We supply heating installers who fit and replace pumps in closed hot-water heating loops, in houses and small blocks of flats. We need a flanged circulator pump with its own motor that drops into the pipe gap they already have.

1. The pipe gap is 165.1 mm face to face, within 0.5 mm. It ends in US two-bolt oval circulator flanges up to 70 mm wide, with 7/16 in bolts 80 mm apart.
2. The pipe may run level or upright. The wiring compartment must end up on top in both cases.
3. In a level pipe, it may be at most 160 mm high and 210 mm deep from front to back.
4. One person holds it in place while starting the bolts: at most 5 kg.
5. Water from 2 to 110 °C, at up to 10 bar.
6. At least 7.5 m of head at no flow, and 7.5 m³/h with no back pressure.
7. Supply is 115 V, 60 Hz, at times rising to 126 V. At most 220 W at 115 V. Three output levels, chosen by hand from outside.
8. It takes a 1/2 NPT conduit fitting. Exposed metal must be earthed, and live parts must lie behind a cover that needs a tool.
9. When the pump stops, warm water must not go on circulating by itself. The gap has no room for another fitting.
10. Ten heating seasons with no planned maintenance and no drips. If it sticks after a summer's rest, the installer must be able to free it with hand tools. If it seizes, it must protect itself from overheating and recover unaided.
11. The motor must be replaceable with the pipe joints left bolted.
12. We expect to buy 100,000 a year. It sells at a middle price, so cost matters, but early failures cost us more.

**Design reasoning**

**What the pipe gap allows**

Head sets the impeller. At no flow a small radial impeller gives about 0.6 u²/g, so 7.5 m needs a tip speed of √(7.5 × 9.81 / 0.6) = 11.1 m/s. A two-pole motor on 60 Hz should run at about 3,300 rpm under load. I take a diameter of 69 mm: 11.9 m/s and about 8.7 m, which leaves some margin.

A four-pole motor would be quieter, but at some 1,700 rpm it needs a 124 mm impeller just to reach 7.5 m. The outlet also has to hold a check valve, because item 9 leaves no room for one outside. That valve starts 59.5 mm from the shaft, and an impeller of 62 mm radius would run into it. So it is two poles.

The shaft lies square to the pipe. Water enters through a duct across the front, turns into a 32 mm eye, and leaves by a spiral that ends 10 x 29 mm beyond the impeller. A pressed-in stainless neck ring limits leakage back to the eye, with 0.26 to 0.34 mm a side round the shroud's nose.

The check valve is a plastic cartridge in a 32 mm bore, held by a circlip. Its spring is pressed 2 mm when shut, about 0.6 N. Over the 21 mm seat that is 0.018 bar, as much as a 7 m column of water at 80 °C makes against one at 20 °C. A stiffer spring would hold back more but cost flow, and flow is already short: I estimate 6.4 m³/h with the valve and 8.8 without.

The volute is cast iron, which suits a closed loop and takes the bolts' load cheaply. Open slots 13 mm wide take the pipe bolts. Their heads sit on milled seats 17 mm wide; a head of 17.5 mm across corners can't turn there, so one spanner is enough. The flange ears are the limit: I estimate 160 MPa at the corners of the seats at 25 N m, so the instructions forbid more. Spanners will pass that, and an ear of grey iron could crack and scald someone, so the iron is a ductile grade, GJS-400-15: dearer, but at about 250 MPa it bends rather than breaks.

**No seal to wear out**

A dry motor needs a rotating shaft seal, and that is the part that would drip within ten seasons. I let the rotor run in the pumped water instead, inside a thin stainless can, so that every seal that keeps the water in is static. The price is a wide magnetic gap: 43.5 mm of rotor core in a 46.2 mm stator bore, 1.4 mm a side for jacket, water and can.

That gap and the power limit choose the motor. I expect at most 0.27 N m at 3,300 rpm, or 93 W at the shaft. A shaded-pole motor at 30% efficiency would draw 310 W against the 220 W allowed. An electronic drive would draw less, but its board would sit beside 110 °C water and cost more than a middle price bears. I choose an induction motor with a running capacitor of 20 µF. Taps on the main winding, at 136, 154 and 172 turns a slot, give the three speeds.

The can is 0.5 mm thick. Its barrel sees 1 MPa × 22.75 / 0.5 = 46 MPa even without the stator behind it. The flange is harder, since it must spread from the 46 mm barrel to the 98 mm register. I make it a cone and back it with a second cone of 1.5 mm. A flat backing ring of that thickness, clamped at the housing's 90.5 mm mouth and free at the barrel, would see about 0.47 × 1 × 45.25² / 1.5² = 430 MPa. For the cones I estimate 105 MPa, and 140 at the knuckles.

At 10 bar the 98 mm register pushes the housings apart with 7.5 kN. Four M6 screws take 1.9 kN each, or 94 MPa. They clamp bearing plate, can and support in one stack. The plate is 1.5 mm thick and the O-ring round it has a 2 mm cord, so the plate alone sets the squeeze at 25%.

Ball bearings would lose their grease in water. The shaft and both plain bearings are alumina, with 0.04 mm of play, lubricated by the water. The shaft is hollow, to feed the rear bearing. Suction pulls the rotor forward with an estimated 80 N on to a grooved graphite ring. The weakness is that the pump must never run dry, so the instructions must have it filled and vented before it is switched on.

An M10 screw in the motor's end vents the can. With it out, a screwdriver reaches a slot in the shaft. Hot water would spray out, so the screw must instead carry a sealed driver, sprung clear of the shaft until it is pushed in to turn it with the can shut; that costs a few small parts more. Still to be worked out are a spring that surely overcomes the drag of the driver's seal, and a blade that spares the ceramic slot.

**Wiring above the motor, whichever way the pipe runs**

The housing screws stand on a 77 mm square, so the motor can be turned by quarters and the box kept on top. In an upright pipe the box then lies beside a pipe flange. Its lid starts 36.6 mm behind the pipe's axis and a 70 mm flange reaches 35, which leaves 1.6 mm. Two 3 mm drains underneath, before and behind the stator, let out condensate when the water is cold.

The box is cast aluminium, because the conduit thread has to be earthed metal. A bulge beside the motor takes the 24 mm capacitor, which keeps the box low. The lid is flame-retardant nylon with one central screw. It also traps the speed knob.

The speed switch is my own: a silvered bridge turns between three taps, and two spring-loaded balls on a star cam snap it from one to the next. A thermal switch on the end turns opens at 150 °C and resets itself.

**Making 100,000 a year**

- The volute is sand cast with one core and milled from three sides.
- Motor housing and terminal box are die cast, with draft and few thick spots.
- Can, cladding, plate, support and neck ring are drawn from stainless sheet, each in one thickness with generous radii.
- Laminations, contacts and clip are stamped.
- Impeller and shroud are moulded separately in glass-filled PPS, because a closed impeller would not leave a simple mould, and then welded.
- Ceramic parts are pressed, fired and ground only where they fit or run.
- Screws other than the vent screw, O-rings, circlips, capacitor, thermal switch and terminals are bought.

The stator is wound, varnished and shrunk into its housing. The rotor is brazed, jacketed, welded and honed, then dropped hot on to the shaft. It goes into the can, the bearing plate closes it, and impeller and circlip follow. Support and rotor unit enter the stator, and the motor is screwed to the volute. Then come box, switch, capacitor, leads and lid. The check valve and pipe gaskets go in last, before the leak and insulation tests.

**Where it stands against the request**

1. Pipe gap: met, at 165.1 mm with bolt slots 80 mm apart.
2. Wiring on top: the quarter turns allow it, but the fit in an upright pipe isn't shown, with only 1.6 mm to the widest pipe flange, or 0.7 mm if the pump sits fully forward on bolts 11.1 mm thick in its 13 mm slots. The bolts' play in the pipe flange's own holes and the casting tolerances still come off that; if they use it up, the box must move back.
3. Size: met, at 141 mm high over the lid screw and 186 mm deep over the vent screw.
4. Mass: missed, at 5.3 kg. The iron volute and the copper and steel needed for the wide gap put it there. Question to the buyer: may the volute be hung first and the motor, also under 5 kg, screwed on after?
5. Pressure and temperature: to be tested. The can's knuckles need a proof test. I estimate 93 °C at the capacitor, which is rated for 100; if a hot loop shows more, it needs a hotter class or a place further from the motor.
6. Head: to be tested, estimated at 8.7 m. Flow: missed, at an estimated 6.4 m³/h. The built-in check valve takes the difference, so its seat and barrel must be widened, by flow tests, at some cost in iron.
7. Power: to be tested with the wider valve, since more flow can load the motor more; estimated at 197 W at most with the present one. At 126 V I expect 174 V on a capacitor rated for 180, which is thin: unless it measures within 180 at every speed, one of higher voltage must go in, and the bulge may have to grow. Three speeds from outside: the knob has its three places, but how far the output falls on each is still to be measured, and the taps' turns changed if the levels lie too close.
8. Conduit and cover: met, by a 1/2-14 hub thread 12 mm long, in which the fitting is hand tight at 8.1, and by a lid that takes a screwdriver to open. Earthing: the box's bare feet join it to the motor; continuity on to the volute is to be tested.
9. Circulation at rest: missed with the hottest water, otherwise to be tested. The spring holds back columns up to about 7 m in the case above, but only about 4 m with water at 110 °C, so tall buildings may still circulate. The spring must be stiffened for the tallest building served and for the wider seat, on which the same force holds back less, and the wider valve make up the lost flow.
10. Ten seasons: to be tested. Freeing a stuck rotor: missed, as it isn't safe without the sealed driver, and the torque that the ceramic bears at the slot is to be tested. Seizure: to be tested, with about 3 A expected through a thermal switch rated for 6.3 A.
11. Motor change: met, by four screws.
12. Price: not costed; parts, tools and assembly must be priced at 100,000 a year before release.

The model that follows doesn't have the sealed driver, the wider valve or its stiffer spring yet. I won't release it without them and the buyer's word on mass.

design.py (build123d, millimetres) builds the pieces and their assembly, and ends with product, the parts list, where each made piece names the folder of its shop programs. Its other words: bodies: what moves as one, the first standing still; joins: how the copies of a body hold; joints: a tree, each at 0 in the pose drawn; holds_by: the pair that keeps a setting, or hand, or load; stops: copies that meet at the end of a range; followers: pushed along until they touch; springs: their two ends; order: each copy with the way it comes from, and how far; show: about six seconds of the product at work; stands: false if it is held, hung or bolted down; mounted: what a wall, door or bench holds; in_place: wound, tied or threaded where it sits; yearly: how many are made in a year; spec: the ratings, loads, sizes and flows of such a product; harnesses: wires and cables with their ends, holds and runs, cut to length. Part 1 of 2:

FILE: design.py
import functools
import math

from build123d import *


DRAFT = math.tan(math.radians(1))
PRESS = 0.04  # interference on ground seats; twice this on plastics, drawn cups and the stator
SHRINK = 0.02  # of the rotor on its ceramic shaft; at 320 C the honed bore opens by 0.04
AXIS_Z = 53  # the pipe runs along x and the shaft along y at this height; x and y count from where they cross

# Pipe flanges: US two-bolt oval circulator flange, for 7/16 in bolts
FACE_TO_FACE, INLET_X = 165.1, 72
OUTLET_X = INLET_X - FACE_TO_FACE
FLANGE_L, FLANGE_W, FLANGE_T = 96, 69, 10
RIB_GAP, HEAD_PAD = 16.4, 1.5  # as cast, with a pad between the ribs for each bolt's seat
BOLT_CENTRES, BOLT_SLOT = 80, 13
HEAD_SEAT_W, HEAD_SEAT_T, HEAD_SEAT_Z = 17, 9.3, BOLT_CENTRES / 2 - 2  # holds a bolt's head of 15.9 across flats and 17.5 across corners
RAISED_D, GROOVE_ID, GROOVE_OD = 65.5, 45, 57
GROOVE_DEPTH, PIPE_GASKET = 2.4, (GROOVE_OD + 0.6, GROOVE_OD - 7, 3)  # the pipe's flange squeezes it 20%

# Volute; a duct's rows are x, front y, back y, low z, high z, fullness
PAD, RING_D, LUG_Y, JOINT_Y = 92, 106, 15, 32
SCROLL_R, SCROLL_CENTRE = 46.5, (-1.5, 0, -1)
BARREL_D, BARREL_X, SEAM_W, SEAM_H = 39, -55.5, 0.8, 0.35
INLET_SKIN = [(-21, -9, 1, -6, 6, 2), (-18.5, -18, 3, -11.5, 11.5, 2.1), (-13, -27, 4, -16.5, 16.5, 2.2),
              (-5, -35, 4, -19.5, 19.5, 2.3), (6, -40.5, 4, -20.5, 20.5, 2.4), (18, -42.5, 4, -21, 21, 2.4),
              (30, -42, 12, -21.5, 21.5, 2.4), (41, -39.5, 20, -22, 22, 2.4), (50, -33, 22, -23, 23, 2.2),
              (56, -26.5, 22.5, -23, 23, 2), (61, -24, 23, -23.5, 23.5, 2), (66, -23.5, 23, -23.5, 23.5, 2)]
OUTLET_SKIN = [(-58, -17.5, 17.5, -17.5, 17.5, 2), (-52, -17.5, 20, -17.5, 17.5, 2), (-46, -16, 23, -19, 16, 2.2),
               (-40, -13, 25, -25, 13, 2.8), (-34, -9.5, 25, -32, 10, 3.4), (-28, -5, 24, -36, 7, 3.4)]
# Waterways and seats
PORT_R, THROAT_R = 16.5, 12.5
INLET_WAY = [(-12, -19, -12, -6, 6, 2), (-8, -26, -11, -11.5, 11.5, 2.2), (-2, -31.5, -11, -14.5, 14.5, 2.3),
             (7, -36, -11, -16, 16, 2.4), (18, -38, -14, -16.5, 16.5, 2.4), (30, -37, -10, -16.5, 16.5, 2.2),
             (40, -34.5, -7.5, -16.5, 16.5, 2.2), (48, -29, 0, -17, 17, 2.2), (55, -21, 10, -17, 17, 2),
             (62, -17, 15, -16.5, 16.5, 2), *[(x, -PORT_R, PORT_R, -PORT_R, PORT_R, 2) for x in (68, 73, 78)]]
OUTLET_WAY = [(-62, -THROAT_R, THROAT_R, -THROAT_R, THROAT_R, 2), (-54, -12.5, 14, -12.5, 12, 2), (-47, -11, 17.5, -14, 9, 2.2),
              (-41, -8.5, 20.5, -18.5, 4, 2.5), (-35, -4.5, 22, -25, 0, 2.8), (-28, -2, 22, -30, -4, 2.8)]
CHAMBER_Y, CUTWATER_R, CUTWATER_ANGLE, SPIRAL_GROWTH = -3, 37.5, 170, 7  # the spiral ends 10 x 29 beyond the impeller
REGISTER_D, SEAT_Y, JOINT_GAP = 98, 26, 0.2  # the housings stand apart, so that their screws clamp plate, can and support
NECK_D, NECK_Y, EYE_D = 38, -10, 32
VALVE_D, VALVE_X, VALVE_LEAD = 32, -59.5, 1
KEEPER_Z, KEEPER_GROOVE, KEEPER_SLOT, KEEPER_T = 28.7, 33.7, 1.3, 1.2  # DIN 472 32 x 1.2, behind the check valve
SCREW_SQUARE, SCREW_TAP, SCREW_DRILL = 77, 10.6, 12.2  # four M6

# Rotor unit
IMPELLER_D, IMPELLER_Y, IMPELLER_T, HUB_D, HUB_BORE, HUB_FRONT, HUB_BACK = 69, 14.5, 2, 17.5, 11.9, 3, 12
VANES, VANE_ENTRY, VANE_EXIT, VANE_TONGUE, SHROUD_FRONT = 6, 10, 5.5, 0.6, NECK_Y + 1.6 - IMPELLER_Y
SHAFT_D, SHAFT_BORE, SHAFT_Y, SHAFT_L, SHAFT_PLAY, SHAFT_LEAD = 12, 4, 8.5, 117.5, 0.04, 2
FLAT_X, FLAT_L, SHAFT_SLOT = 5, 12, 1.5
CLIP_GROOVE, CLIP_SLOT, CLIP_T = 11.5, 1.1, 1  # DIN 471 12 x 1
CLIP_Z = IMPELLER_Y - HUB_FRONT - SHAFT_Y
BEARING_D, BEARING_L, FRONT_BEARING_Y, REAR_BEARING_Y = 22, 14, 39, 113
THRUST_Y, THRUST_T, THRUST_BORE, CARRIER_D, CARRIER_T = FRONT_BEARING_Y + BEARING_L, 4, 12.5, 26, 3
THRUST_PADS, THRUST_GROOVE_D, THRUST_GROOVE_DEPTH = 6, 4, 0.6
SLEEVE_D, SLEEVE_Y, SLEEVE_L, SLEEVE_LEAD = 15, THRUST_Y + THRUST_T + CARRIER_T, 51.5, 0.4
SHAFT_SEAT = [((SHAFT_D + SHRINK) / 2, 0), ((SHAFT_D + SHRINK) / 2, SLEEVE_L - SHAFT_LEAD), ((SHAFT_D - SHAFT_PLAY) / 2, SLEEVE_L)]
CORE_Y, CORE_L, ROTOR_D, CORE_LEAD = 65, 40, 43.4, 2
BARS, BAR_D, BAR_PLAY, BAR_R, END_RING, END_RING_BORE = 22, 3, 0.1, 19, 2.5, 15.5
CLAD_T, COVER_T, CLAD_HOLE = 0.4, 0.5, 15.1
HOLDER_D, HOLDER_L, HOLDER_FLOOR, NOSE_D, NOSE_L, NOSE_PLAY = 26, 15, 2, 18, 11, 0.06
PLUG_M, PLUG_PITCH, PLUG_L, PLUG_HEAD_D, PLUG_HEAD_H, PLUG_SLOT = 10, 1, 12, 20, 3.5, 2  # M10 x 1
PLUG_SEAL_D, PLUG_SEAL_DEPTH = 15, 1.6
CAN_D, CAN_T, PLATE_D, PLATE_T, GASKET_T = 46, 0.5, 92.5, 1.5, 2  # the plate's thickness alone sets the gasket's squeeze
NECK_T, NECK_L, NECK_GAP, RIM_PLAY = 0.5, 9.5, 0.3, 0.1  # the can's rim centres the impeller in the neck ring
CAN_CONE, CONE_R, END_CONE, SUPPORT_T, SUPPORT_H, SUPPORT_BORE = 13, 44, 9, 1.5, 12.5, 51  # at 10 bar the cones bear 105 MPa, 140 at the knuckles
CAN_Y, CAN_END_Y = SEAT_Y + PLATE_T, REAR_BEARING_Y + BEARING_L + HOLDER_FLOOR
VENTS, VENT_D, VENT_R, CONE_VENT_R = 6, 2.4, 16.75, 35
# Middle lines of the drawn shells, from the hole outward: radius, height, bend radius
NECK_R = NECK_D / 2 + PRESS - NECK_T / 2
NECK_LINE = [(EYE_D / 2, 0), (NECK_R, 0, 1.25), (NECK_R, NECK_L)]
CAN_DEPTH, CAN_R, CUP_DEPTH = CAN_END_Y - CAN_Y, (CAN_D - CAN_T) / 2, 26
CAN_LINE = [(NOSE_D / 2, CAN_DEPTH), (HOLDER_D / 2 + 1.3, CAN_DEPTH, 3), (CAN_R, CAN_DEPTH - END_CONE, 8),
            (CAN_R, CAN_CONE, 4), (CONE_R, 0, 4.5), ((REGISTER_D - RIM_PLAY) / 2, 0)]
SUPPORT_R, CONE_RUN = CONE_R + 0.29, (CONE_R - CAN_R) / CAN_CONE
SUPPORT_LINE = [(5, SUPPORT_H), (SUPPORT_R - SUPPORT_H * CONE_RUN, SUPPORT_H, 3.5), (SUPPORT_R, 0, 3.5), (REGISTER_D / 2 - 0.1, 0)]
CUP_R, SOCKET_R = CAN_D / 2 - CAN_T + PRESS - PLATE_T / 2, (BEARING_D - PRESS + PLATE_T) / 2
SOCKET_Z = FRONT_BEARING_Y - SEAT_Y - PLATE_T
PLATE_LINE = [(7, SOCKET_Z), (SOCKET_R, SOCKET_Z, 3.2), (SOCKET_R, CUP_DEPTH, 3.2), (CUP_R, CUP_DEPTH, 3.2), (CUP_R, 0, 6), (PLATE_D / 2, 0)]
CLAD_R, CLAD_DEPTH = (ROTOR_D + CLAD_T) / 2, CORE_L + 2 * END_RING + COVER_T + CLAD_T / 2
CLAD_LINE = [(CLAD_HOLE / 2, 0), (CLAD_R, 0, 1.4), (CLAD_R, CLAD_DEPTH)]

# Check valve, by height above its seat in the outlet
VALVE_BORE, VALVE_SPIGOT, VALVE_RING_Z, VALVE_CAGE_Z, VALVE_SEAL_Z, VALVE_SEAL_T = 21, 27, 3, 6.5, 9.5, 1.5
POPPET_Z, POPPET_D, POPPET_T, VALVE_STEM, STROKE, SPIDER_Z = VALVE_SEAL_Z + VALVE_SEAL_T, 23.5, 2, 4, 6, 26
VALVE_SEAL = (VALVE_SPIGOT, VALVE_BORE - 0.2, VALVE_SEAL_T)
VALVE_SPRING = dict(wire=0.6, outer=9.6, active_coils=5, free_length=15, fitted_length=SPIDER_Z - POPPET_Z - POPPET_T)

# Stator
STATOR_D, STATOR_BORE, SLOTS, SLOT_MOUTH = 90, 46.2, 16, 2
SLOT_SIDE = [(25, 2.8, 0.6), (35.5, 4.9, 2)]  # corners: from the axis, from the slot's middle, radius
LINER_T, LINER_OVER, WEDGE_W, WEDGE_T = 0.25, 3, 4.6, 0.5
LINER_L, WEDGE_R = CORE_L + 2 * LINER_OVER, SLOT_SIDE[0][0] + LINER_T
AUX_TURNS_R, END_GAP, END_TURNS_L, SEPARATOR_L = (26.5, 32.5), LINER_OVER + 1.5, 14, 15
MAIN_TURNS_R, LEAD_ANGLE, CUTOUT_L, CUTOUT_T = (AUX_TURNS_R[1] + LINER_T, 40.5), 40, 15, 4
MAIN_WIRE, MAIN_TAPS, AUX_WIRE, AUX_TURNS = 0.5, {"high": 136, "medium": 154, "low": 172}, 0.56, 112  # turns in each slot

# Motor housing
MOTOR_D, MOTOR_PAD, MOTOR_RING_D, REST_X = 101, 94, 104, 34
MOTOR_FLANGE, MOTOR_END_Y, MOTOR_WALL, MOTOR_MOUTH, SPIGOT_Y, SPIGOT_PLAY = 8, 133, 3, 90.5, CAN_Y + CAN_T + SUPPORT_T, 0.1
DECK_Z, LEAD_Y, LEAD_HOLE, LEADS_D, EARTH_Y, EARTH_POST, BOX_SCREW_Y = 51.5, 50.5, 13, 4.5, 81.5, 10, (69.5, 116)
RATING_D, RATING_T, RATING_SCREW_X, STATOR_SCREW_Y, LOCK_T, WAVE_T = 78, 2, 28, 96, 0.9, 0.5
DRAIN_D, DRAIN_Y = 3, (43.5, 125.5)  # before and behind the stator, clear of its end turns

# Terminal box; places count from the middle of its underside
BOX_AT = (-13, 81, 53.5)
BOX_L, BOX_W, BOX_H, WALL, BULGE_R, BULGE_DROP, BULGE_X = 108, 88, 20, 2.2, 14.3, 6, -39.3
LID_H, LID_GAP, SCOOP_X, SCOOP_R, SCOOP_DEPTH, SCOOP_Z, LID_SINK = 12, 0.8, 14, 35, 9, 3, 1.7
LID_WALL, LID_TOP, LID_LIP, SPONGE_T, SPONGE_GAP, SADDLE_Y, SADDLE_R = 2.6, 3, 0.9, 3.2, 2.2, 121, 49.5
GUIDE_X, GUIDE_Y = 41, BOX_W / 2 - 4.2  # where ribs of box and lid meet
CONDUIT_Y, CONDUIT_Z, CONDUIT_HUB = -18, 13.3, 25
CONDUIT_D, CONDUIT_PITCH, CONDUIT_L = 21.2, 1.814, 12  # 1/2-14 NPSC, the straight hub thread in which a 1/2 NPT fitting is hand tight at 8.1
CAPACITOR_D, CAPACITOR_L, CAPACITOR_Y, CAPACITOR_TABS = 24, 56, 4, 8
LEAF_AT, LEAF_KNEE, LEAF_ARM, LEAF_W, LEAF_T, LEAF_ANGLE, LEAF_PRELOAD = (-21, -2), 5, 19, 8, 0.4, 10, 4  # its clip
SCREW_HOLE, POST_TAP, POST_DRILL, FOOT_Z = 3.4, 2.5, 3, DECK_Z - BOX_AT[2]  # depths in screw diameters
TAP_DRILLS = {2.5: 2.05, 3: 2.5, 5: 4.2}
COLLAR_Z = FOOT_Z + 0.8 * GASKET_T
CAPACITOR_Z = WALL - BULGE_DROP + CAPACITOR_D / 2
LEAF_WAY = Vector(1, 0).rotate(Axis.Z, LEAF_ANGLE)
LEAF_POST = CAPACITOR_Z + (CAPACITOR_D / 2 + (LEAF_AT[0] - LEAF_KNEE - BULGE_X) * LEAF_WAY.Y) / LEAF_WAY.X
STRIP_AT, STRIP_PITCH, STRIP_W, STRIP_WIRE_Z, STRIP_BODY = (32, 14, 10), 8, 16.5, 3.4, 6.4

# Speed switch, by height above its contacts
CONTACT_T, CONTACT_W, CONTACT_TAB, CONTACT_EAR, TAB_R = 0.8, 2.8, 8, (6, 2, 5.6), 19.5  # 2.8 x 0.8 push-on tab
BASE_T, ARC_SLOT, PIN_D = 3, 1, 2.4
SWITCH_AT, SWITCH_TURN, SWITCH_STEP = (-9.5, 23, WALL + BASE_T), -45, 45
SWITCH_R, SWITCH_H, SWITCH_ROOF, SWITCH_PLAY, SWITCH_EARS = 14.5, 10, 2, 0.1, [(-21, -2), (22, 9)]
TRACK_R, BRIDGE_W, BRIDGE_T, DIMPLE_D, DIMPLE_H, ARM_H = 10, 5, 0.5, 1.6, 1, 3.4
CONTACT_L, COMMON_L = TAB_R - TRACK_R + 1.5, TAB_R + 2
CAM_R, CAM_SLOPE, BALL_D, BALL_BORE, BALL_R, BALL_Z, BALL_TRAVEL = 8, 27, 4, 4.2, 7.47, 6.3, 1.6
SWITCH_SPRING, SPRING_X = dict(wire=0.4, outer=3, active_coils=7, free_length=7.8, fitted_length=6.5), 4.8  # 1.3 N on each contact
DETENT_SPRING = dict(wire=0.55, outer=3.8, active_coils=10, free_length=14.2, fitted_length=12)  # 6 N at rest, 13.5 N on a crest
STEM_D, STEM_FLAT, STEM_GRIP, KNOB_D, KNOB_Z, KNOB_DISC, KNOB_H, KNOB_WELL = 6, 1.5, 6.5, 29, 14, 1.5, 13.5, 9.2
STEM_SEAL_D, WELL_GASKET, WELL_GAP = 8.4, (KNOB_D + 4, STEM_D + 6.2, 3), 2.1

PUMP = Location((0, 0, AXIS_Z))
PORTS = [Location((OUTLET_X, 0, 0), (0, 0, 180)), Location((INLET_X, 0, 0))]
VALVE = PUMP * Location((VALVE_X, 0, 0), (0, -90, 0))
END_TURNS = PUMP * Pos(0, CORE_Y - END_GAP - END_TURNS_L)
CUTOUT = END_TURNS * Rot(Y=LEAD_ANGLE) * Pos(0, -CUTOUT_T / 2, sum(MAIN_TURNS_R) / 2)
EARTH = PUMP * Pos(0, EARTH_Y, BOX_AT[2] + WALL + LOCK_T)
BOX = PUMP * Location(BOX_AT)
SWITCH = Location(SWITCH_AT, (0, 0, SWITCH_TURN))
CONTACTS = [Rot(Z=k * SWITCH_STEP) * Pos(TAB_R - CONTACT_L, 0) for k in (-1, 0, 1)]
COMMON = Rot(Z=-2 * SWITCH_STEP) * Pos(TAB_R - COMMON_L, 0)
SWITCH_STOPS = [Rot(Z=k * SWITCH_STEP) * Pos(TRACK_R + 1.6, k * (BRIDGE_W / 2 + 3.6)) for k in (-1, 1)]
CORNERS = [(x * SCREW_SQUARE / 2, z * SCREW_SQUARE / 2) for x, z in ((1, 1), (-1, 1), (-1, -1), (1, -1))]
POSTS = [((0, 0), BOX_H, 5), (LEAF_AT, LEAF_POST, 3),  # in the box: place, height, screw
         *[(tuple((SWITCH * Pos(ear)).position)[:2], SWITCH_AT[2] + SWITCH_H, 3) for ear in SWITCH_EARS],
         *[((STRIP_AT[0] + x / 2, STRIP_AT[1]), STRIP_AT[2], 2.5) for x in (-STRIP_PITCH, STRIP_PITCH)]]
UP, DOWN = (Align.CENTER, Align.CENTER, Align.MIN), (Align.CENTER, Align.CENTER, Align.MAX)
CUT = Mode.SUBTRACT


def on_shaft(y, x=0, z=0):
    """A place in the product whose own z runs back along the shaft."""
    return PUMP * Location((x, y, z), (-90, 0, 0))


def across(y):
    """The plane square to the shaft at y, facing the front."""
    return Plane.XZ.offset(-y)


def outline(*corners):
    """A face through corners (u, v), or (u, v, radius) where they are rounded."""
    with BuildSketch() as flat:
        with BuildLine():
            FilletPolyline([c[:2] for c in corners], radius=[sum(c[2:]) for c in corners], close=True)
        make_face()
    return flat.sketch


def turned(*corners, axis=Axis.Z, arc=360):
    """An outline of (radius, height) revolved about the axis."""
    with BuildPart() as body:
        with BuildSketch(Plane.XZ if axis == Axis.Z else Plane.XY if axis == Axis.Y else Plane.YX):
            add(outline(*corners))
        revolve(axis=axis, revolution_arc=arc)
    return body.part


def peg(d, root, tip, degrees=1):
    """A drafted boss or core pin along z, d across at its tip."""
    return turned((0, root), (d / 2 + abs(tip - root) * degrees * DRAFT, root), (d / 2, tip), (0, tip))


def ring(outer, inner, length):
    with BuildPart() as body:
        with BuildSketch():
            Circle(outer / 2)
            Circle(inner / 2, mode=CUT)
        extrude(amount=length)
    return body.part


def drawn(line, thickness):
    """A shell of even thickness about a middle line, revolved about z."""
    points = [Vector(p[:2]) for p in line]
    normals = [(b - a).normalized().cross(Vector(0, 0, 1)) for a, b in zip(points, points[1:])]
    sides = [], []
    for point, row, a, b in zip(points, line, normals[:1] + normals, normals + normals[-1:]):
        for side, half in zip(sides, (thickness / 2, -thickness / 2)):
            corner = point + (a + b) * half / (1 + a.dot(b))
            side.append((corner.X, corner.Y, *[r + half * math.copysign(1, a.cross(b).Z) for r in row[2:]]))
    return turned(*sides[0], *sides[1][::-1])


def duct(rows):
    """A smooth body along x; fullness 2 is an ellipse, more is squarer."""
    ways, sections = [(math.cos(k * math.pi / 8), math.sin(k * math.pi / 8)) for k in range(16)], []
    for x, y0, y1, z0, z1, n in rows:
        middle = Vector(x, (y0 + y1) / 2, (z0 + z1) / 2)
        points = [middle + Vector(0, (y1 - y0) * c, (z1 - z0) * s) / 2 / (abs(c) ** n + abs(s) ** n) ** (1 / n) for c, s in ways]
        seam = [(points[1] - points[-1]) / 2] * 2
        sections.append(Wire(Edge.make_spline(points + points[:1], seam, parameters=list(range(17)), scale=False)))
    return Solid.make_loft(sections)


# ---------------------------------------------------------------- volute

def flange_plate():
    """A pipe flange with its raised face on x = 0 and two open bolt slots."""
    tip, side, slot = FLANGE_L / 2, FLANGE_W / 2, BOLT_SLOT / 2
    half = [(side, 0, 40), (side - 0.3, 11.5, 6), (14, tip, 2), (-14, tip, 2), (0.3 - side, 11.5, 6)]
    bolt, past = BOLT_CENTRES / 2, tip + 1
    with BuildPart() as flange:
        with BuildSketch(Plane.YZ):
            add(outline(*half, *[(-y, -z, r) for y, z, r in half]))
        extrude(amount=-12)
        with BuildSketch(Plane.XZ):  # it thins toward both tips
            add(outline((-0.6, 0, 60), (-3.7, past), (0.5 - FLANGE_T, past), (-0.5 - FLANGE_T, 0, 100), (0.5 - FLANGE_T, -past), (-3.7, -past)))
        extrude(amount=side + 1, both=True, mode=Mode.INTERSECT)
        fillet(flange.edges().filter_by(Axis.X, reverse=True).filter_by(lambda e: e.center().length > 30), 1.2)
        with BuildSketch(Plane.YZ):
            add(outline((-slot, bolt), (slot, bolt), (slot + 0.5, past), (-slot - 0.5, past)))
            with Locations((0, bolt)):
                Circle(slot)
            mirror(about=Plane.XZ)
        extrude(amount=-20, mode=CUT)
        add(turned((0, 0), (RAISED_D / 2, 0), (RAISED_D / 2 + 0.5, -5), (0, -5), axis=Axis.X))
    return flange.part


def flange_ribs():
    """The ribs brace the flange and keep the bolts' heads from turning."""
    with BuildPart() as ribs:
        for z, height, outer in ((9, 20.6, 17), (FLANGE_L / 2 - 0.8, 13.2, 13.25)):
            inner = RIB_GAP / 2 + (z - BOLT_CENTRES / 2) * DRAFT
            with BuildSketch(Plane.XY.offset(z)):
                add(outline((-6, inner), (-6, outer), (-height, outer - 0.5, 1.6), (-height, inner, 1.3)))
        loft()
        fillet(ribs.edges().group_by(Axis.Z)[-1].sort_by(Axis.X)[:-1], 1)
        mirror(about=Plane.XY)
        mirror(about=Plane.XZ)
    return ribs.part


def head_seats():
    """Milled between the ribs, so that the bolts' heads bear flat and don't wedge the ears apart."""
    with BuildPart() as seats:
        with BuildSketch(Plane.YZ.offset(-HEAD_SEAT_T)):
            SlotCenterPoint((0, FLANGE_L / 2), (0, HEAD_SEAT_Z), HEAD_SEAT_W)
            mirror(about=Plane.XZ)
        extrude(amount=-FLANGE_T)
    return seats.part


def lug_pad():
    """The lugs on the inlet side are thicker, round a clamping seat in each corner."""
    edge = PAD / 2 - 0.8
    with BuildPart() as pad:
        with BuildSketch(across(LUG_Y + 4).rotated((-1.5, 0, 0))):
            add(outline((18, 14), (edge + 0.4, 14), (edge, 34.5, 2), (33.5, 34.5, 1), (33.2, 45, 2), (18, 42)))
        extrude(amount=7.5, taper=4)
        fillet(pad.faces().sort_by(Axis.Y)[0].edges(), 1.2)
        mirror(about=Plane.XY)
    return pad.part


@functools.cache
def volute_skin():
    """The outside of the casting, running on past the joint face."""
    back, side = JOINT_Y + 16, FLANGE_W / 2
    plate, ribs = flange_plate(), flange_ribs()
    pads = Pos(-HEAD_PAD, 0) * plate & Pos(-FLANGE_T, 0) * Box(6, RIB_GAP + 2, FLANGE_L - 4, mode=Mode.PRIVATE)
    with BuildPart() as skin:
        with BuildSketch(across(back)) as plan:  # ring and four lugs
            add(outline((0, 0), (PAD / 2 + 0.4, 0), (PAD / 2 - 0.6, PAD / 2 + 1, 8), (0, PAD / 2 - 5)))
            mirror(about=Plane.YZ)
            mirror(about=Plane.XZ)
            Circle(RING_D / 2)
            fillet([v for v in plan.vertices() if abs(Vector(v).length - RING_D / 2) < 0.01 and abs(v.Y) > 1], 5)
        extrude(amount=back + 5)
        add(turned((0, LUG_Y - 2), (70, LUG_Y + 0.5), (70, back), (0, back), axis=Axis.Y), rotation=(0, -90, 0), mode=Mode.INTERSECT)
        fillet(skin.faces().filter_by(GeomType.CONE).edges().filter_by_position(Axis.Y, LUG_Y - 0.5, LUG_Y + 3), 2)
        with Locations(Location(SCROLL_CENTRE, (0, -90, 0))):  # scroll and the hub round the eye
            add(turned((0, -14), (27, -13, 3), (29.5, -9, 3), (SCROLL_R, -7, 7), (SCROLL_R, SEAT_Y), (0, SEAT_Y), axis=Axis.Y))
        fillet(skin.edges(Select.NEW), 2.7)
        for rows in (INLET_SKIN, OUTLET_SKIN):
            add(duct(rows))
            fillet(skin.edges(Select.NEW), 2)
        add(turned((0, BARREL_X + 3), (BARREL_D / 2 - 3, BARREL_X + 3), (BARREL_D / 2, BARREL_X, 2),
                   (BARREL_D / 2, OUTLET_X + 6), (0, OUTLET_X + 6), axis=Axis.X))
        fillet(skin.edges(Select.NEW), 1.5)
        for port in PORTS:
            add(port * plate)
            fillet(skin.edges(Select.NEW), 4)
            add(port * ribs)
            fillet(skin.edges(Select.NEW).filter_by_position(Axis.Z, -BOLT_CENTRES / 2, BOLT_CENTRES / 2), 1.5)
            add(port * pads)
        with Locations(*PORTS), Locations((3 - FLANGE_T, 0, 0)):  # half-round bosses across the flanges' backs
            add(turned((0, 0.4 - side), (6.5, 0.6 - side, 1.2), (6.5, side - 0.6, 1.2), (0, side - 0.4), axis=Axis.Y))
        add(lug_pad())
        parting = Pos((INLET_X + OUTLET_X) / 2, -30) * Box(FACE_TO_FACE - 2 * FLANGE_T - 8, 60, SEAM_W, mode=Mode.PRIVATE)
        add(Pos(0, -SEAM_H) * (skin.part & parting))  # the mould's seam
    return skin.part


@functools.cache
def waterway():
    """Inlet duct, eye, outlet and the spiral, which is open toward the motor"""
    spiral = [Vector(CUTWATER_R + SPIRAL_GROWTH * k / 10, 0).rotate(Axis.Z, CUTWATER_ANGLE - 33 * k) for k in range(11)]
    with BuildPart() as water:
        with BuildSketch(across(CHAMBER_Y)) as plan:
            with BuildLine():
                Spline(spiral)
                Line(spiral[-1], spiral[0])
            make_face()
            fillet(plan.vertices(), 5)
        extrude(amount=CHAMBER_Y - JOINT_Y)
        fillet(water.edges().group_by(Axis.Y)[0], 3)
        add(turned((0, -22), (EYE_D / 2, -22, 10), (EYE_D / 2, 5), (0, 5), axis=Axis.Y))
        add(duct(INLET_WAY))
        add(duct(OUTLET_WAY))
    return water.part


def make_volute():
    with BuildPart() as volute:
        add(volute_skin())
        with BuildSketch(across(JOINT_Y)):
            Rectangle(RING_D + 2, RING_D + 2)
        extrude(amount=-20, mode=CUT)
        add(waterway(), mode=CUT)
        add(turned((0, NECK_Y), (NECK_D / 2, NECK_Y), (NECK_D / 2, SEAT_Y), (REGISTER_D / 2, SEAT_Y),
                   (REGISTER_D / 2, JOINT_Y + 1), (0, JOINT_Y + 1), axis=Axis.Y), mode=CUT)
        add(turned((0, VALVE_X), (VALVE_D / 2, VALVE_X), (VALVE_D / 2, OUTLET_X + VALVE_LEAD), (VALVE_D / 2 + VALVE_LEAD, OUTLET_X),
                   (0, OUTLET_X), axis=Axis.X), mode=CUT)
        with Locations((VALVE_X - KEEPER_Z, 0)):
            add(ring(KEEPER_GROOVE, VALVE_BORE, KEEPER_SLOT), rotation=(0, -90, 0), mode=CUT)
        with Locations(*PORTS):
            add(ring(GROOVE_OD, GROOVE_ID, GROOVE_DEPTH), rotation=(0, -90, 0), mode=CUT)
            add(head_seats(), mode=CUT)
        with Locations([(x, JOINT_Y, z) for x, z in CORNERS]):
            add(turned((0, 0), (3, 0), (3, -SCREW_TAP), (2.5, -SCREW_TAP), (2.5, -SCREW_DRILL), (0, -SCREW_DRILL - 0.9), axis=Axis.Y), mode=CUT)
    return volute.part


def make_pipe_gasket():
    return ring(*PIPE_GASKET)


def make_neck_ring():
    return drawn(NECK_LINE, NECK_T)


# ---------------------------------------------------------------- check valve

def make_valve_seat():
    bore, rim, spigot = VALVE_BORE / 2, VALVE_D / 2 - 0.1, VALVE_SPIGOT / 2
    return turned((bore + 1.5, 0), (rim, 0), (rim, VALVE_RING_Z), (spigot + 0.55, VALVE_RING_Z), (spigot + 0.5, VALVE_CAGE_Z),
                  (spigot + 0.05, VALVE_CAGE_Z), (spigot, VALVE_SEAL_Z), (bore, VALVE_SEAL_Z))


def valve_bell():
    """The cage before its windows are opened: a collar that clamps the seal, a wall, a roof and the stem's guide."""
    rim, spigot, clamp, guide = VALVE_D / 2 - 0.1, VALVE_SPIGOT / 2, POPPET_Z - 0.3, POPPET_Z + POPPET_T + STROKE
    room, hole, top = POPPET_D / 2 + 0.8, VALVE_STEM / 2 + 0.15, SPIDER_Z + 2.5
    return turned((spigot + 0.05, VALVE_CAGE_Z), (rim, VALVE_CAGE_Z), (rim - 0.4, top, 0.5), (hole + 0.15, top), (hole, guide), (3.8, guide),
                  (4, SPIDER_Z), (room - 0.5, SPIDER_Z, 1), (room, clamp), (spigot, clamp))


def make_valve_cage():
    with BuildPart() as cage:
        add(valve_bell())
        with BuildSketch(Plane.XY.offset(POPPET_Z + 1.5)):
            Circle(VALVE_D / 2 + 2)
            Circle(5.5, mode=CUT)
            with PolarLocations(VALVE_D / 2, 4):  # three legs bear on the circlip, however its gap stands
                Rectangle(VALVE_D, 3.2, mode=CUT)
        extrude(amount=20, taper=-1, mode=CUT)
    return cage.part


def make_poppet():
    return turned((0, 0), (1.3, 0), (1.5, -2), (8, 0), (POPPET_D / 2, 0), (POPPET_D / 2 - 0.05, POPPET_T, 0.8), (VALVE_STEM / 2, POPPET_T),
                  (VALVE_STEM / 2 - 0.15, 16, 0.5), (0, 16))


def make_valve_seal():
    return ring(*VALVE_SEAL)


def coil(wire, outer, fitted_length, **_):
    return ring(outer, outer - 2 * wire, fitted_length)


def make_valve_spring():
    return coil(**VALVE_SPRING)


# ---------------------------------------------------------------- rotor unit

def passage(depth=0):
    """The room between the impeller's disc and its shroud, reaching so deep into the shroud."""
    tip, eye = IMPELLER_D / 2, EYE_D / 2
    return turned((0, 0), (tip, 0), (tip - 0.1, -VANE_EXIT - depth), (eye, -VANE_ENTRY - depth, 4), (eye - 0.2, SHROUD_FRONT), (0, SHROUD_FRONT))


@functools.cache
def vanes():
    """Curved backward, 23 degrees at the tip; their tongues centre the shroud and are welded in its grooves."""
    with BuildPart() as blades:
        with BuildSketch(mode=Mode.PRIVATE) as vane:
            with BuildLine(mode=Mode.PRIVATE):
                camber = ThreePointArc([Vector(r, 0).rotate(Axis.Z, a) for r, a in ((EYE_D / 2 - 2, 0), (25, -59), (IMPELLER_D / 2 - 0.4, -92))])
            SlotArc(camber, IMPELLER_T)
        with BuildSketch(), PolarLocations(0, VANES):
            add(vane.sketch)
        extrude(amount=-VANE_ENTRY - VANE_TONGUE, taper=1)
        add(passage(VANE_TONGUE), mode=Mode.INTERSECT)
    return blades.part


def make_impeller():
    tip, hub, tight = IMPELLER_D / 2, HUB_D / 2, (SHAFT_D - HUB_BORE) / 2
    with BuildPart() as impeller:
        add(vanes())
        add(turned((0, -HUB_FRONT), (hub - 0.3, -HUB_FRONT), (hub, 0, 2), (tip, 0), (tip, IMPELLER_T), (hub, IMPELLER_T, 1),
                   (hub - 0.2, HUB_BACK), (HUB_BORE / 2 + 0.4, HUB_BACK), (HUB_BORE / 2, HUB_BACK - 1), (0, HUB_BACK - 1)))
        with Locations((0, 0, SHAFT_Y - IMPELLER_Y)):  # tight on the shaft and on its flat
            add(flatted(HUB_BORE, 2 * FLAT_L, FLAT_X - tight, FLAT_L), mode=CUT)
    return impeller.part


def make_shroud():
    tip, eye, nose = IMPELLER_D / 2 - 0.1, EYE_D / 2, NECK_R - NECK_T / 2 - NECK_GAP
    with BuildPart() as shroud:
        add(turned((tip - 0.1, -VANE_EXIT), (eye, -VANE_ENTRY, 4), (eye - 0.2, SHROUD_FRONT), (nose - 0.04, SHROUD_FRONT),
                   (nose + 0.07, -VANE_ENTRY - 1.6, 2), (tip - 0.1, -VANE_EXIT - IMPELLER_T)))
        add(vanes(), mode=CUT)
    return shroud.part


def flatted(d, length, flat, flat_length):
    """A round with a driving flat on its first length."""
    with BuildPart() as rod:
        Cylinder(d / 2, length, align=UP)
        with Locations((flat + d / 2, 0, 0)):
            Box(d, d, flat_length, align=UP, mode=CUT)
    return rod.part


def shaft_blank(stock=0):
    with BuildPart() as tube:
        add(flatted(SHAFT_D - SHAFT_PLAY + 2 * stock, SHAFT_L, FLAT_X - SHAFT_PLAY / 2 + stock, FLAT_L))
        with Locations((0, 0, SHAFT_L)):  # a screwdriver frees a stuck rotor here
            Box(2 * SHAFT_D, SHAFT_SLOT, SHAFT_SLOT, align=DOWN, mode=CUT)
        Hole(SHAFT_BORE / 2)
    return tube.part


def make_shaft():
    with BuildPart() as shaft:
        add(shaft_blank())
        with Locations((0, 0, SLEEVE_Y - SHAFT_Y)):
            add(turned(*SHAFT_SEAT, (SHAFT_BORE / 2, SLEEVE_L), (SHAFT_BORE / 2, 0)))
        with Locations((0, 0, CLIP_Z - CLIP_SLOT)):
            add(ring(SHAFT_D + 1, CLIP_GROOVE, CLIP_SLOT), mode=CUT)
    return shaft.part


def make_bearing(stock=0):
    bore, outside, top, lead = SHAFT_D / 2 - stock, (BEARING_D + PRESS) / 2 + stock, BEARING_L + stock, 1.6 + 2 * stock
    return turned((bore, -stock), (outside - lead, -stock), (outside, lead - stock), (outside, top), (bore, top))


def make_thrust_ring():
    """Round grooves part its face into pads and feed them water."""
    with BuildPart() as thrust:
        add(ring(BEARING_D, THRUST_BORE, THRUST_T))
        with Locations((0, 0, THRUST_GROOVE_DEPTH - THRUST_GROOVE_D / 2)), PolarLocations(BEARING_D / 2, THRUST_PADS):
            Cylinder(THRUST_GROOVE_D / 2, BEARING_D / 2, rotation=(0, 90, 0), mode=CUT)
    return thrust.part


def make_thrust_carrier():
    """Rubber, stretched over both the shaft and the carbon ring; its back bears on the rotor's flat end, round the sleeve."""
    bore, cup, rim = SHAFT_D / 2 - 0.4, BEARING_D / 2 - 0.4, CARRIER_D / 2
    back = CORE_Y - END_RING - CLAD_T - THRUST_Y - THRUST_T
    return turned((bore, 0), (cup, 0), (cup, -2.5), (rim, -2.5), (rim, back, 1), (SLEEVE_D / 2 + 0.7, back),
                  (SLEEVE_D / 2 + 0.2, CARRIER_T), (bore, CARRIER_T))


def make_rotor_sleeve():
    with BuildPart() as sleeve:
        add(ring(SLEEVE_D + PRESS, SHAFT_D, SLEEVE_L))
        chamfer(sleeve.edges().group_by(Axis.Z)[0], SLEEVE_LEAD)  # leads into the core, and lets the shaft in
    return sleeve.part


def make_rotor_core():
    with BuildPart() as core:
        add(ring(ROTOR_D + 2 * PRESS, SLEEVE_D, CORE_L))
        add(ring(ROTOR_D + 1, ROTOR_D - PRESS, CORE_LEAD), mode=CUT)  # the first sheets are smaller, and pilot the cladding
        with PolarLocations(BAR_R, BARS):
            Hole((BAR_D + BAR_PLAY) / 2)
    return core.part


def make_cage_bar():
    with BuildPart() as bar:
        Cylinder(BAR_D / 2, CORE_L + 2 * END_RING, align=UP)
    return bar.part


def make_cage_ring():
    """Joins the bars, and backs the whole flat end of the rotor's jacket against the water's pressure."""
    with BuildPart() as end:
        with BuildSketch():
            Circle(BAR_R + BAR_D / 2)
            Circle(END_RING_BORE / 2, mode=CUT)
            with PolarLocations(BAR_R + BAR_D / 2, BARS):
                SlotCenterToCenter(BAR_D, BAR_D + BAR_PLAY, mode=CUT)
        extrude(amount=END_RING)
    return end.part


def make_rotor_cladding():
    return drawn(CLAD_LINE, CLAD_T)


def make_rotor_cover():
    return ring(ROTOR_D, CLAD_HOLE, COVER_T)


def make_bearing_plate():
    with BuildPart() as plate:
        add(drawn(PLATE_LINE, PLATE_T))
        with PolarLocations(VENT_R, VENTS):  # however it is turned, water enters the can below and air leaves above
            Hole(VENT_D / 2)
        with PolarLocations(CONE_VENT_R, VENTS):  # flood the room under the can's cone, so that the plate bears no pressure
            Hole(VENT_D / 2)
    return plate.part


def make_rotor_can():
    return drawn(CAN_LINE, CAN_T)


def make_can_support():
    """Backs the can's thin flange against the water's pressure."""
    with BuildPart() as support:
        add(drawn(SUPPORT_LINE, SUPPORT_T))
        Hole(SUPPORT_BORE / 2)
    return support.part


def make_bearing_holder():
    nose, seal = (NOSE_D - NOSE_PLAY) / 2, NOSE_L - PLUG_SEAL_DEPTH
    return turned((BEARING_D / 2, -HOLDER_L), (HOLDER_D / 2, -HOLDER_L), (HOLDER_D / 2, 0), (nose, 0), (nose, NOSE_L), (PLUG_SEAL_D / 2, NOSE_L),
                  (PLUG_SEAL_D / 2, seal), (PLUG_M / 2, seal), (PLUG_M / 2, -HOLDER_FLOOR), (BEARING_D / 2, -HOLDER_FLOOR))


def make_inspection_screw():
    neck = (PLUG_M - 0.65 * PLUG_PITCH) / 2
    with BuildPart() as screw:
        add(turned((0, -PLUG_L), (PLUG_M / 2, -PLUG_L), (PLUG_M / 2, -PLUG_PITCH), (neck, -PLUG_PITCH), (neck, 0), (PLUG_HEAD_D / 2, 0),
                   (PLUG_HEAD_D / 2, PLUG_HEAD_H - 0.8), (PLUG_HEAD_D / 2 - 0.8, PLUG_HEAD_H), (0, PLUG_HEAD_H)))
        with Locations((0, 0, PLUG_HEAD_H)):
            Box(PLUG_HEAD_D, PLUG_SLOT, PLUG_SLOT, align=DOWN, mode=CUT)
    return screw.part


# ---------------------------------------------------------------- stator and motor housing

def slot_section(inset=0):
    with BuildSketch() as slot:
        add(outline(*[(x, -y, r) for x, y, r in SLOT_SIDE], *SLOT_SIDE[::-1]))
        if inset:
            offset(amount=-inset)
    return slot.sketch


def make_stator_core():
    with BuildPart() as core:
        add(ring(STATOR_D + 2 * PRESS, STATOR_BORE, CORE_L))
        with BuildSketch(), PolarLocations(0, SLOTS, 180 / SLOTS):
            add(slot_section())
            with Locations((STATOR_BORE / 2 + 1, 0)):
                Rectangle(4, SLOT_MOUTH)
        extrude(amount=CORE_L, mode=CUT)
    return core.part


def make_slot_liner():
    """Folded film, open at the slot's mouth for the coils."""
    with BuildPart() as liner:
        with BuildSketch():
            add(slot_section())
            add(slot_section(LINER_T), mode=CUT)
            with Locations((WEDGE_R, 0)):
                Rectangle(2, SLOT_MOUTH, mode=CUT)
        extrude(amount=LINER_L)
    return liner.part


def make_slot_wedge():
    """Pushed in over the liner's lips, it shuts the slot behind the coils."""
    with BuildPart() as wedge:
        Box(WEDGE_W, LINER_L, WEDGE_T, align=UP)
    return wedge.part


def make_phase_separator():
    return ring(2 * MAIN_TURNS_R[0], 2 * AUX_TURNS_R[1], SEPARATOR_L)


def winding(first_slot, inner, outer):
    """One phase, about the core's middle: two belts of four slots, joined by end turns between two radii."""
    clear, start = CORE_L / 2 + END_GAP - 1, CORE_L / 2 + END_GAP
    with BuildPart() as phase:
        with BuildSketch(), PolarLocations(0, 2), PolarLocations(0, SLOTS // 4, (first_slot + 0.5) * 360 / SLOTS, 90):
            add(slot_section(LINER_T))
            with Locations((WEDGE_R, 0)):
                Rectangle(2 * WEDGE_T, WEDGE_W + 1, mode=CUT)
        extrude(amount=clear)
        with PolarLocations(0, 2, first_slot * 360 / SLOTS + 2):
            add(turned((inner, clear), (outer, clear), (outer, start), (inner, start), arc=86))
        add(turned((inner, start), (outer, start), (outer, start + END_TURNS_L, 2), (inner, start + END_TURNS_L, 2)))
        mirror(about=Plane.XY)
    return phase.part


def make_main_winding():
    return winding(2, *MAIN_TURNS_R)


def make_auxiliary_winding():
    return winding(-2, *AUX_TURNS_R)


@functools.cache
def motor_casting():
    """The motor housing as it leaves the die, parted at the back of its flange."""
    parting, front, end = JOINT_Y + MOTOR_FLANGE, SPIGOT_Y - 0.5, MOTOR_END_Y - MOTOR_WALL
    body, seat = MOTOR_D / 2, STATOR_D / 2
    with BuildPart() as casting:
        with BuildSketch(across(parting)):
            RectangleRounded(MOTOR_PAD - 2, MOTOR_PAD, 7.5)
            Circle(MOTOR_RING_D / 2)
        extrude(amount=MOTOR_FLANGE + 0.5, taper=1.5)
        add(turned((0, front), (REGISTER_D / 2 + 0.4, front), (REGISTER_D / 2 + 0.6, JOINT_Y - 0.5, 0.8),
                   (body + 1, JOINT_Y - 0.5), (body + 1, parting), (body, parting, 0.8),
                   (body - 1.5, MOTOR_END_Y, 8), (0, MOTOR_END_Y), axis=Axis.Y))
        with Locations([Location((x, parting, z), (-90, 0, 0)) for x, z in CORNERS]):  # flutes let the screws pass
            add(turned((0, 0), (5.4, 0), (5.6, 3), (7, MOTOR_END_Y - parting), (0, MOTOR_END_Y - parting)), mode=CUT)
            add(peg(6.6, -MOTOR_FLANGE - 1, 0), mode=CUT)
        for half, stop in ((10, LEAD_Y + 11), (6.5, BOX_SCREW_Y[1] + 8)):  # deck for the terminal box
            with BuildSketch(across(parting)), Locations((0, DECK_Z)):
                add(outline((-half - 5, -5.5), (half + 5, -5.5), (half, 1.7, 1.5), (-half, 1.7, 1.5)))
            extrude(amount=parting - stop, taper=0.8)
        for x in (-REST_X, REST_X):  # rests under the box's front edge
            for y, width, top in ((JOINT_Y + 0.5, 3.6, 49), (parting, 4.4, BOX_AT[2])):
                with BuildSketch(across(y)):
                    inward = math.copysign(width / 2, -x)
                    add(outline((x - inward, 46), (x - inward, top), (x + inward, top), (x + inward * (top - 45), 46)))
            loft()
        add(turned((0, front), (seat - 0.05, front), (seat - 1.85, end, 3), (0, end), axis=Axis.Y), mode=CUT)
    return casting.part


def make_motor_housing():
    spigot, mouth, seat, shoulder = (REGISTER_D - SPIGOT_PLAY) / 2, MOTOR_MOUTH / 2, STATOR_D / 2, CORE_Y + CORE_L
    face = JOINT_Y + JOINT_GAP
    with BuildPart() as housing:
        add(motor_casting())
        add(turned((0, 0), (70, 0), (70, face), (spigot, face), (spigot, SPIGOT_Y), (mouth, SPIGOT_Y), (mouth, CORE_Y - 4),
                   (seat, CORE_Y - 2), (seat, shoulder), (NOSE_D / 2, shoulder), (NOSE_D / 2, MOTOR_END_Y), (0, MOTOR_END_Y), axis=Axis.Y), mode=CUT)
        with Locations((0, 0, DECK_Z)):
            Box(40, 3 * MOTOR_END_Y, 10, align=UP, mode=CUT)
            with Locations((0, LEAD_Y)):
                Cylinder(LEAD_HOLE / 2, 12, align=DOWN, mode=CUT)
            with Locations([(0, y) for y in (EARTH_Y, STATOR_SCREW_Y, *BOX_SCREW_Y)]):  # M4
                Cylinder(2, 12, align=DOWN, mode=CUT)
        with Locations([(0, y, -mouth) for y in DRAIN_Y]):  # condensate drains
            Cylinder(DRAIN_D / 2, 12, mode=CUT)
        with BuildSketch(across(MOTOR_END_Y)), PolarLocations(RATING_SCREW_X, 2):  # M3
            Circle(1.5)
        extrude(amount=MOTOR_WALL, mode=CUT)
    return housing.part


def make_rating_plate():
    with BuildPart() as plate:
        add(turned((NOSE_D / 2 + 0.25, 0), (RATING_D / 2, 0), (RATING_D / 2 - 0.05, RATING_T, 1), (NOSE_D / 2 + 0.3, RATING_T)))
        with PolarLocations(RATING_SCREW_X, 2):
            Hole(1.7)
    return plate.part


# ---------------------------------------------------------------- terminal box

def over_motor(y):
    """The place in the box above the shaft at y."""
    return -BOX_AT[0], y - BOX_AT[1]


def make_box_gasket():
    """Soft rubber, 40 Shore A: seals the box to the motor; its funnel gathers the leads and its neck grips them."""
    hole, top = LEAD_HOLE / 2, WALL - FOOT_Z + 1
    return turned((hole - 1.2, -6.5), (hole, -6.5), (hole, 0), (hole + 3, 0), (hole + 3, GASKET_T), (hole, GASKET_T), (hole - 0.5, top),
                  (LEADS_D / 2, top), (LEADS_D / 2, GASKET_T))


@functools.cache
def box_form(inset):
    """The tub with the capacitor's bulge, solid, running on past its rim."""
    x, y, slope = BOX_L / 2, BOX_W / 2 - inset, lambda z: (z - BOX_H) * DRAFT
    with BuildPart() as form:
        with BuildSketch(Plane.XZ):
            add(outline((-x - slope(40), 40), (-x - slope(-BULGE_DROP), -BULGE_DROP, BULGE_R), (BULGE_X + 6.5, -BULGE_DROP, BULGE_R),
                        (BULGE_X + 12, 0, 3), (x + slope(0), 0, 4), (x + slope(40), 40)))
            if inset:
                offset(amount=-inset)
        extrude(amount=BOX_W, both=True)
        with BuildSketch(Plane.YZ):
            add(outline((-y - slope(-10), -10), (y + slope(-10), -10), (y + slope(30), 30), (-y - slope(30), 30)))
        extrude(amount=BOX_L, both=True, mode=Mode.INTERSECT)
        fillet([e for e in form.edges() if abs(e.center().Y) > y - 2 and e.center().Z < 29], 3 - inset)
    return form.part


def conduit_hub():
    """The threaded hub in the right wall; its top stands above the rim, in a notch of the lid."""
    r, face = CONDUIT_HUB / 2, BOX_L / 2
    with BuildPart() as hub:
        with BuildSketch(Plane.YZ.offset(face - 1)), Locations((CONDUIT_Y, CONDUIT_Z)):
            Circle(r)
            add(outline((-r, 0), (-r - 0.3, 1.5 - CONDUIT_Z), (r + 0.3, 1.5 - CONDUIT_Z), (r, 0)))
        extrude(amount=-CONDUIT_L)
        split(bisect_by=Plane((face + 0.5 - CONDUIT_L, 0, CONDUIT_Z), z_dir=(1, 0, -DRAFT)))
        add(box_form(WALL / 2), mode=Mode.INTERSECT)
        with BuildSketch(Plane.YZ.offset(face + 0.5)), Locations((CONDUIT_Y, CONDUIT_Z)):
            Circle(r)
        extrude(amount=-3)
    return hub.part


def box_casting():
    x, y, floor = BOX_L / 2, BOX_W / 2, WALL - 0.5
    with BuildPart() as box:
        add(box_form(0))
        add(box_form(WALL), mode=CUT)
        with BuildSketch(Plane.XY.offset(floor)):  # backs the fluted corner
            add(outline((x - 11, 2 - y), (x - 2, 2 - y), (x - 2, 4.5 - y)))
        extrude(amount=BOX_H, taper=0.6)
        split(bisect_by=Plane.XY.offset(BOX_H), keep=Keep.BOTTOM)
        with Locations((x - 5.5, -y), (x - 0.9, 0.9 - y)):
            add(turned((0, -1), (1.7, -1), (1.3, BOX_H - 1.5, 1.2), (0, BOX_H - 1.5)), mode=CUT)
        add(conduit_hub())
        with Locations((x - 5, CONDUIT_Y)), GridLocations(1, CONDUIT_HUB - 7, 1, 2):  # cored from below
            add(peg(3.4, -1, 3, 5), mode=CUT)
        with Locations(over_motor(LEAD_Y)):  # collar that presses the gasket
            add(peg(LEAD_HOLE + 5.5, 0.5, COLLAR_Z))
            add(peg(LEAD_HOLE + 0.5, WALL, FOOT_Z, 3), mode=CUT)
        with Locations([over_motor(at) for at in (*BOX_SCREW_Y, EARTH_Y)]):  # bare feet, which earth it to the motor
            add(peg(8.5, 0.5, FOOT_Z, 3))
            add(peg(4.3, WALL, FOOT_Z, 3), mode=CUT)
        with BuildSketch(Plane.XY.offset(0.5)), Locations(over_motor(SADDLE_Y)), GridLocations(42, 1, 2, 1):  # saddle on the motor
            Rectangle(20, WALL)
        extrude(amount=-14, taper=1.5)
        with Locations((*over_motor(SADDLE_Y), -BOX_AT[2])):
            Cylinder(SADDLE_R, 2 * WALL, rotation=(90, 0, 0), mode=CUT)
        with BuildSketch(Plane.XY.offset(BOX_H)), Locations((GUIDE_X, 0)), GridLocations(1, 2 * GUIDE_Y + 2.6, 1, 2):
            Rectangle(3, 2.4)  # guides for the lid
        extrude(amount=floor - BOX_H, taper=-1.5)
        with BuildSketch(Plane.XY.offset(floor - BULGE_DROP)), Locations((BULGE_X, CAPACITOR_Y)), GridLocations(1, CAPACITOR_L + 2.4, 1, 2):
            Rectangle(6, 2)  # stops at the capacitor's ends
        extrude(amount=5, taper=3)
        add([Pos(at) * peg(screw + 3.4, 0.4, top, 1.5) for at, top, screw in POSTS])
        add([Pos(at) * peg(0.55 * screw, top, top - POST_TAP * screw, 2.5) for at, top, screw in POSTS[:1]], mode=CUT)
    return box.part


def make_terminal_box():
    with BuildPart() as box:
        add(box_casting())
        with BuildSketch(Plane.YZ.offset(BOX_L / 2 + 1)), Locations((CONDUIT_Y, CONDUIT_Z)):
            Circle(CONDUIT_D / 2)
        extrude(amount=-CONDUIT_L - 2, mode=CUT)
        for at, top, screw in POSTS:
            core, tapped, drilled = TAP_DRILLS[screw] / 2, top - POST_TAP * screw, top - POST_DRILL * screw
            with Locations(at):
                add(turned((0, top), (screw / 2, top), (screw / 2, tapped), (core, tapped), (core, drilled), (0, drilled - 0.6 * core)), mode=CUT)
    return box.part


def over_hub(rise):
    """All that lies under the box's rim and hub, raised by so much; z = 0 is the rim."""
    with BuildPart() as under:
        with BuildSketch(Plane.YZ.offset(BOX_L / 2 - CONDUIT_L)), Locations((CONDUIT_Y, CONDUIT_Z - BOX_H)):
            Circle(CONDUIT_HUB / 2 + rise)
        extrude(amount=2 * CONDUIT_L)
        with Locations((0, 0, rise)):
            Box(2 * BOX_L, 2 * BOX_W, 60, align=DOWN)
    return under.part


def make_lid_gasket():
    """Closed-cell sponge, bonded into the lid's rebate."""
    with BuildPart() as gasket:
        with BuildSketch():
            RectangleRounded(BOX_L - 1, BOX_W - 1, 3.1)
        extrude(amount=LID_H, taper=3)
        with BuildSketch():
            RectangleRounded(BOX_L - 1.6 - 2 * SPONGE_T, BOX_W - 1.6 - 2 * SPONGE_T, 1)
        extrude(amount=LID_H, mode=CUT)
        add(over_hub(SPONGE_T), mode=Mode.INTERSECT)
        add(over_hub(0), mode=CUT)
    return gasket.part

def lid_form(inset):
    """The lid, solid, with the scoop in its front."""
    with BuildPart() as form:
        with BuildSketch():
            RectangleRounded(BOX_L + 0.8 - 2 * inset, BOX_W + 0.8 - 2 * inset, 4 - inset)
        extrude(amount=LID_H - inset, taper=3)
        fillet(form.edges().group_by(Axis.Z)[-1], max(2 - inset, 0.6))
        with Locations((SCOOP_X, SCOOP_DEPTH - SCOOP_R - BOX_W / 2, SCOOP_Z)):
            add(turned((0, -inset), (SCOOP_R + inset - 0.5, -inset, 1 + inset), (SCOOP_R + inset + 0.2, LID_H), (0, LID_H)), mode=CUT)
    return form.part


def make_lid():
    with BuildPart() as lid:
        add(lid_form(0))
        add(Pos(0, 0, -LID_GAP) * over_hub(SPONGE_GAP) & lid_form(LID_LIP), mode=CUT)  # rebate for the gasket
        add(Pos(0, 0, LID_WALL - LID_TOP) * lid_form(LID_WALL), mode=CUT)
        add(Pos(0, 0, -LID_GAP) * over_hub(LID_GAP), mode=CUT)
        seat = LID_H - LID_SINK
        add(turned((0, -LID_GAP), (4.8, -LID_GAP), (5, seat - 2), (6.8, seat - 2), (7, LID_H - 1), (0, LID_H - 1)))  # bears on the box's post
        add(turned((0, -LID_GAP), (2.75, -LID_GAP), (2.9, seat), (5.1, seat), (5.3, LID_H), (0, LID_H)), mode=CUT)
        with Locations(SWITCH_AT[:2]):  # the well keeps the knob on, and seals on the switch cover
            foot = SWITCH_AT[2] + SWITCH_H + SWITCH_ROOF + WELL_GAP - BOX_H - LID_GAP
            add(peg(KNOB_D + 4, LID_H - 1, foot))
            add([peg(KNOB_D + 1, foot, LID_H - KNOB_WELL), peg(KNOB_D - 2, LID_H, LID_H - KNOB_WELL - 1)], mode=CUT)
            with Locations((0, 0, LID_H)), PolarLocations(KNOB_D / 2 + 3.5, 3, SWITCH_TURN - SWITCH_STEP, 3 * SWITCH_STEP):
                Box(3, 1, 0.8, mode=CUT)  # a tick for each speed
        with BuildSketch(Plane.XY.offset(-3.8)), Locations((GUIDE_X, 0)), GridLocations(1, 2 * GUIDE_Y - 4.2, 1, 2):
            Rectangle(1.4, 4)  # ribs that locate it between the box's guides
        extrude(amount=LID_H - LID_TOP + 4, taper=-0.6)
    return lid.part


def make_well_gasket():
    return ring(*WELL_GASKET)


def make_capacitor_clip():
    t, tip = LEAF_T, Vector(-LEAF_KNEE, 0) - LEAF_WAY * LEAF_ARM
    with BuildPart() as clip:
        with BuildSketch(Plane.XZ):
            add(outline((LEAF_W / 2, 0), (-LEAF_KNEE, 0, 4 * t), (tip.X, tip.Y), (tip.X, tip.Y + t), (-LEAF_KNEE, t, 5 * t), (LEAF_W / 2, t)))
        extrude(amount=LEAF_W / 2, both=True)
        fillet(clip.edges().filter_by(Axis.Z), 2)
        Hole(SCREW_HOLE / 2)
    return clip.part
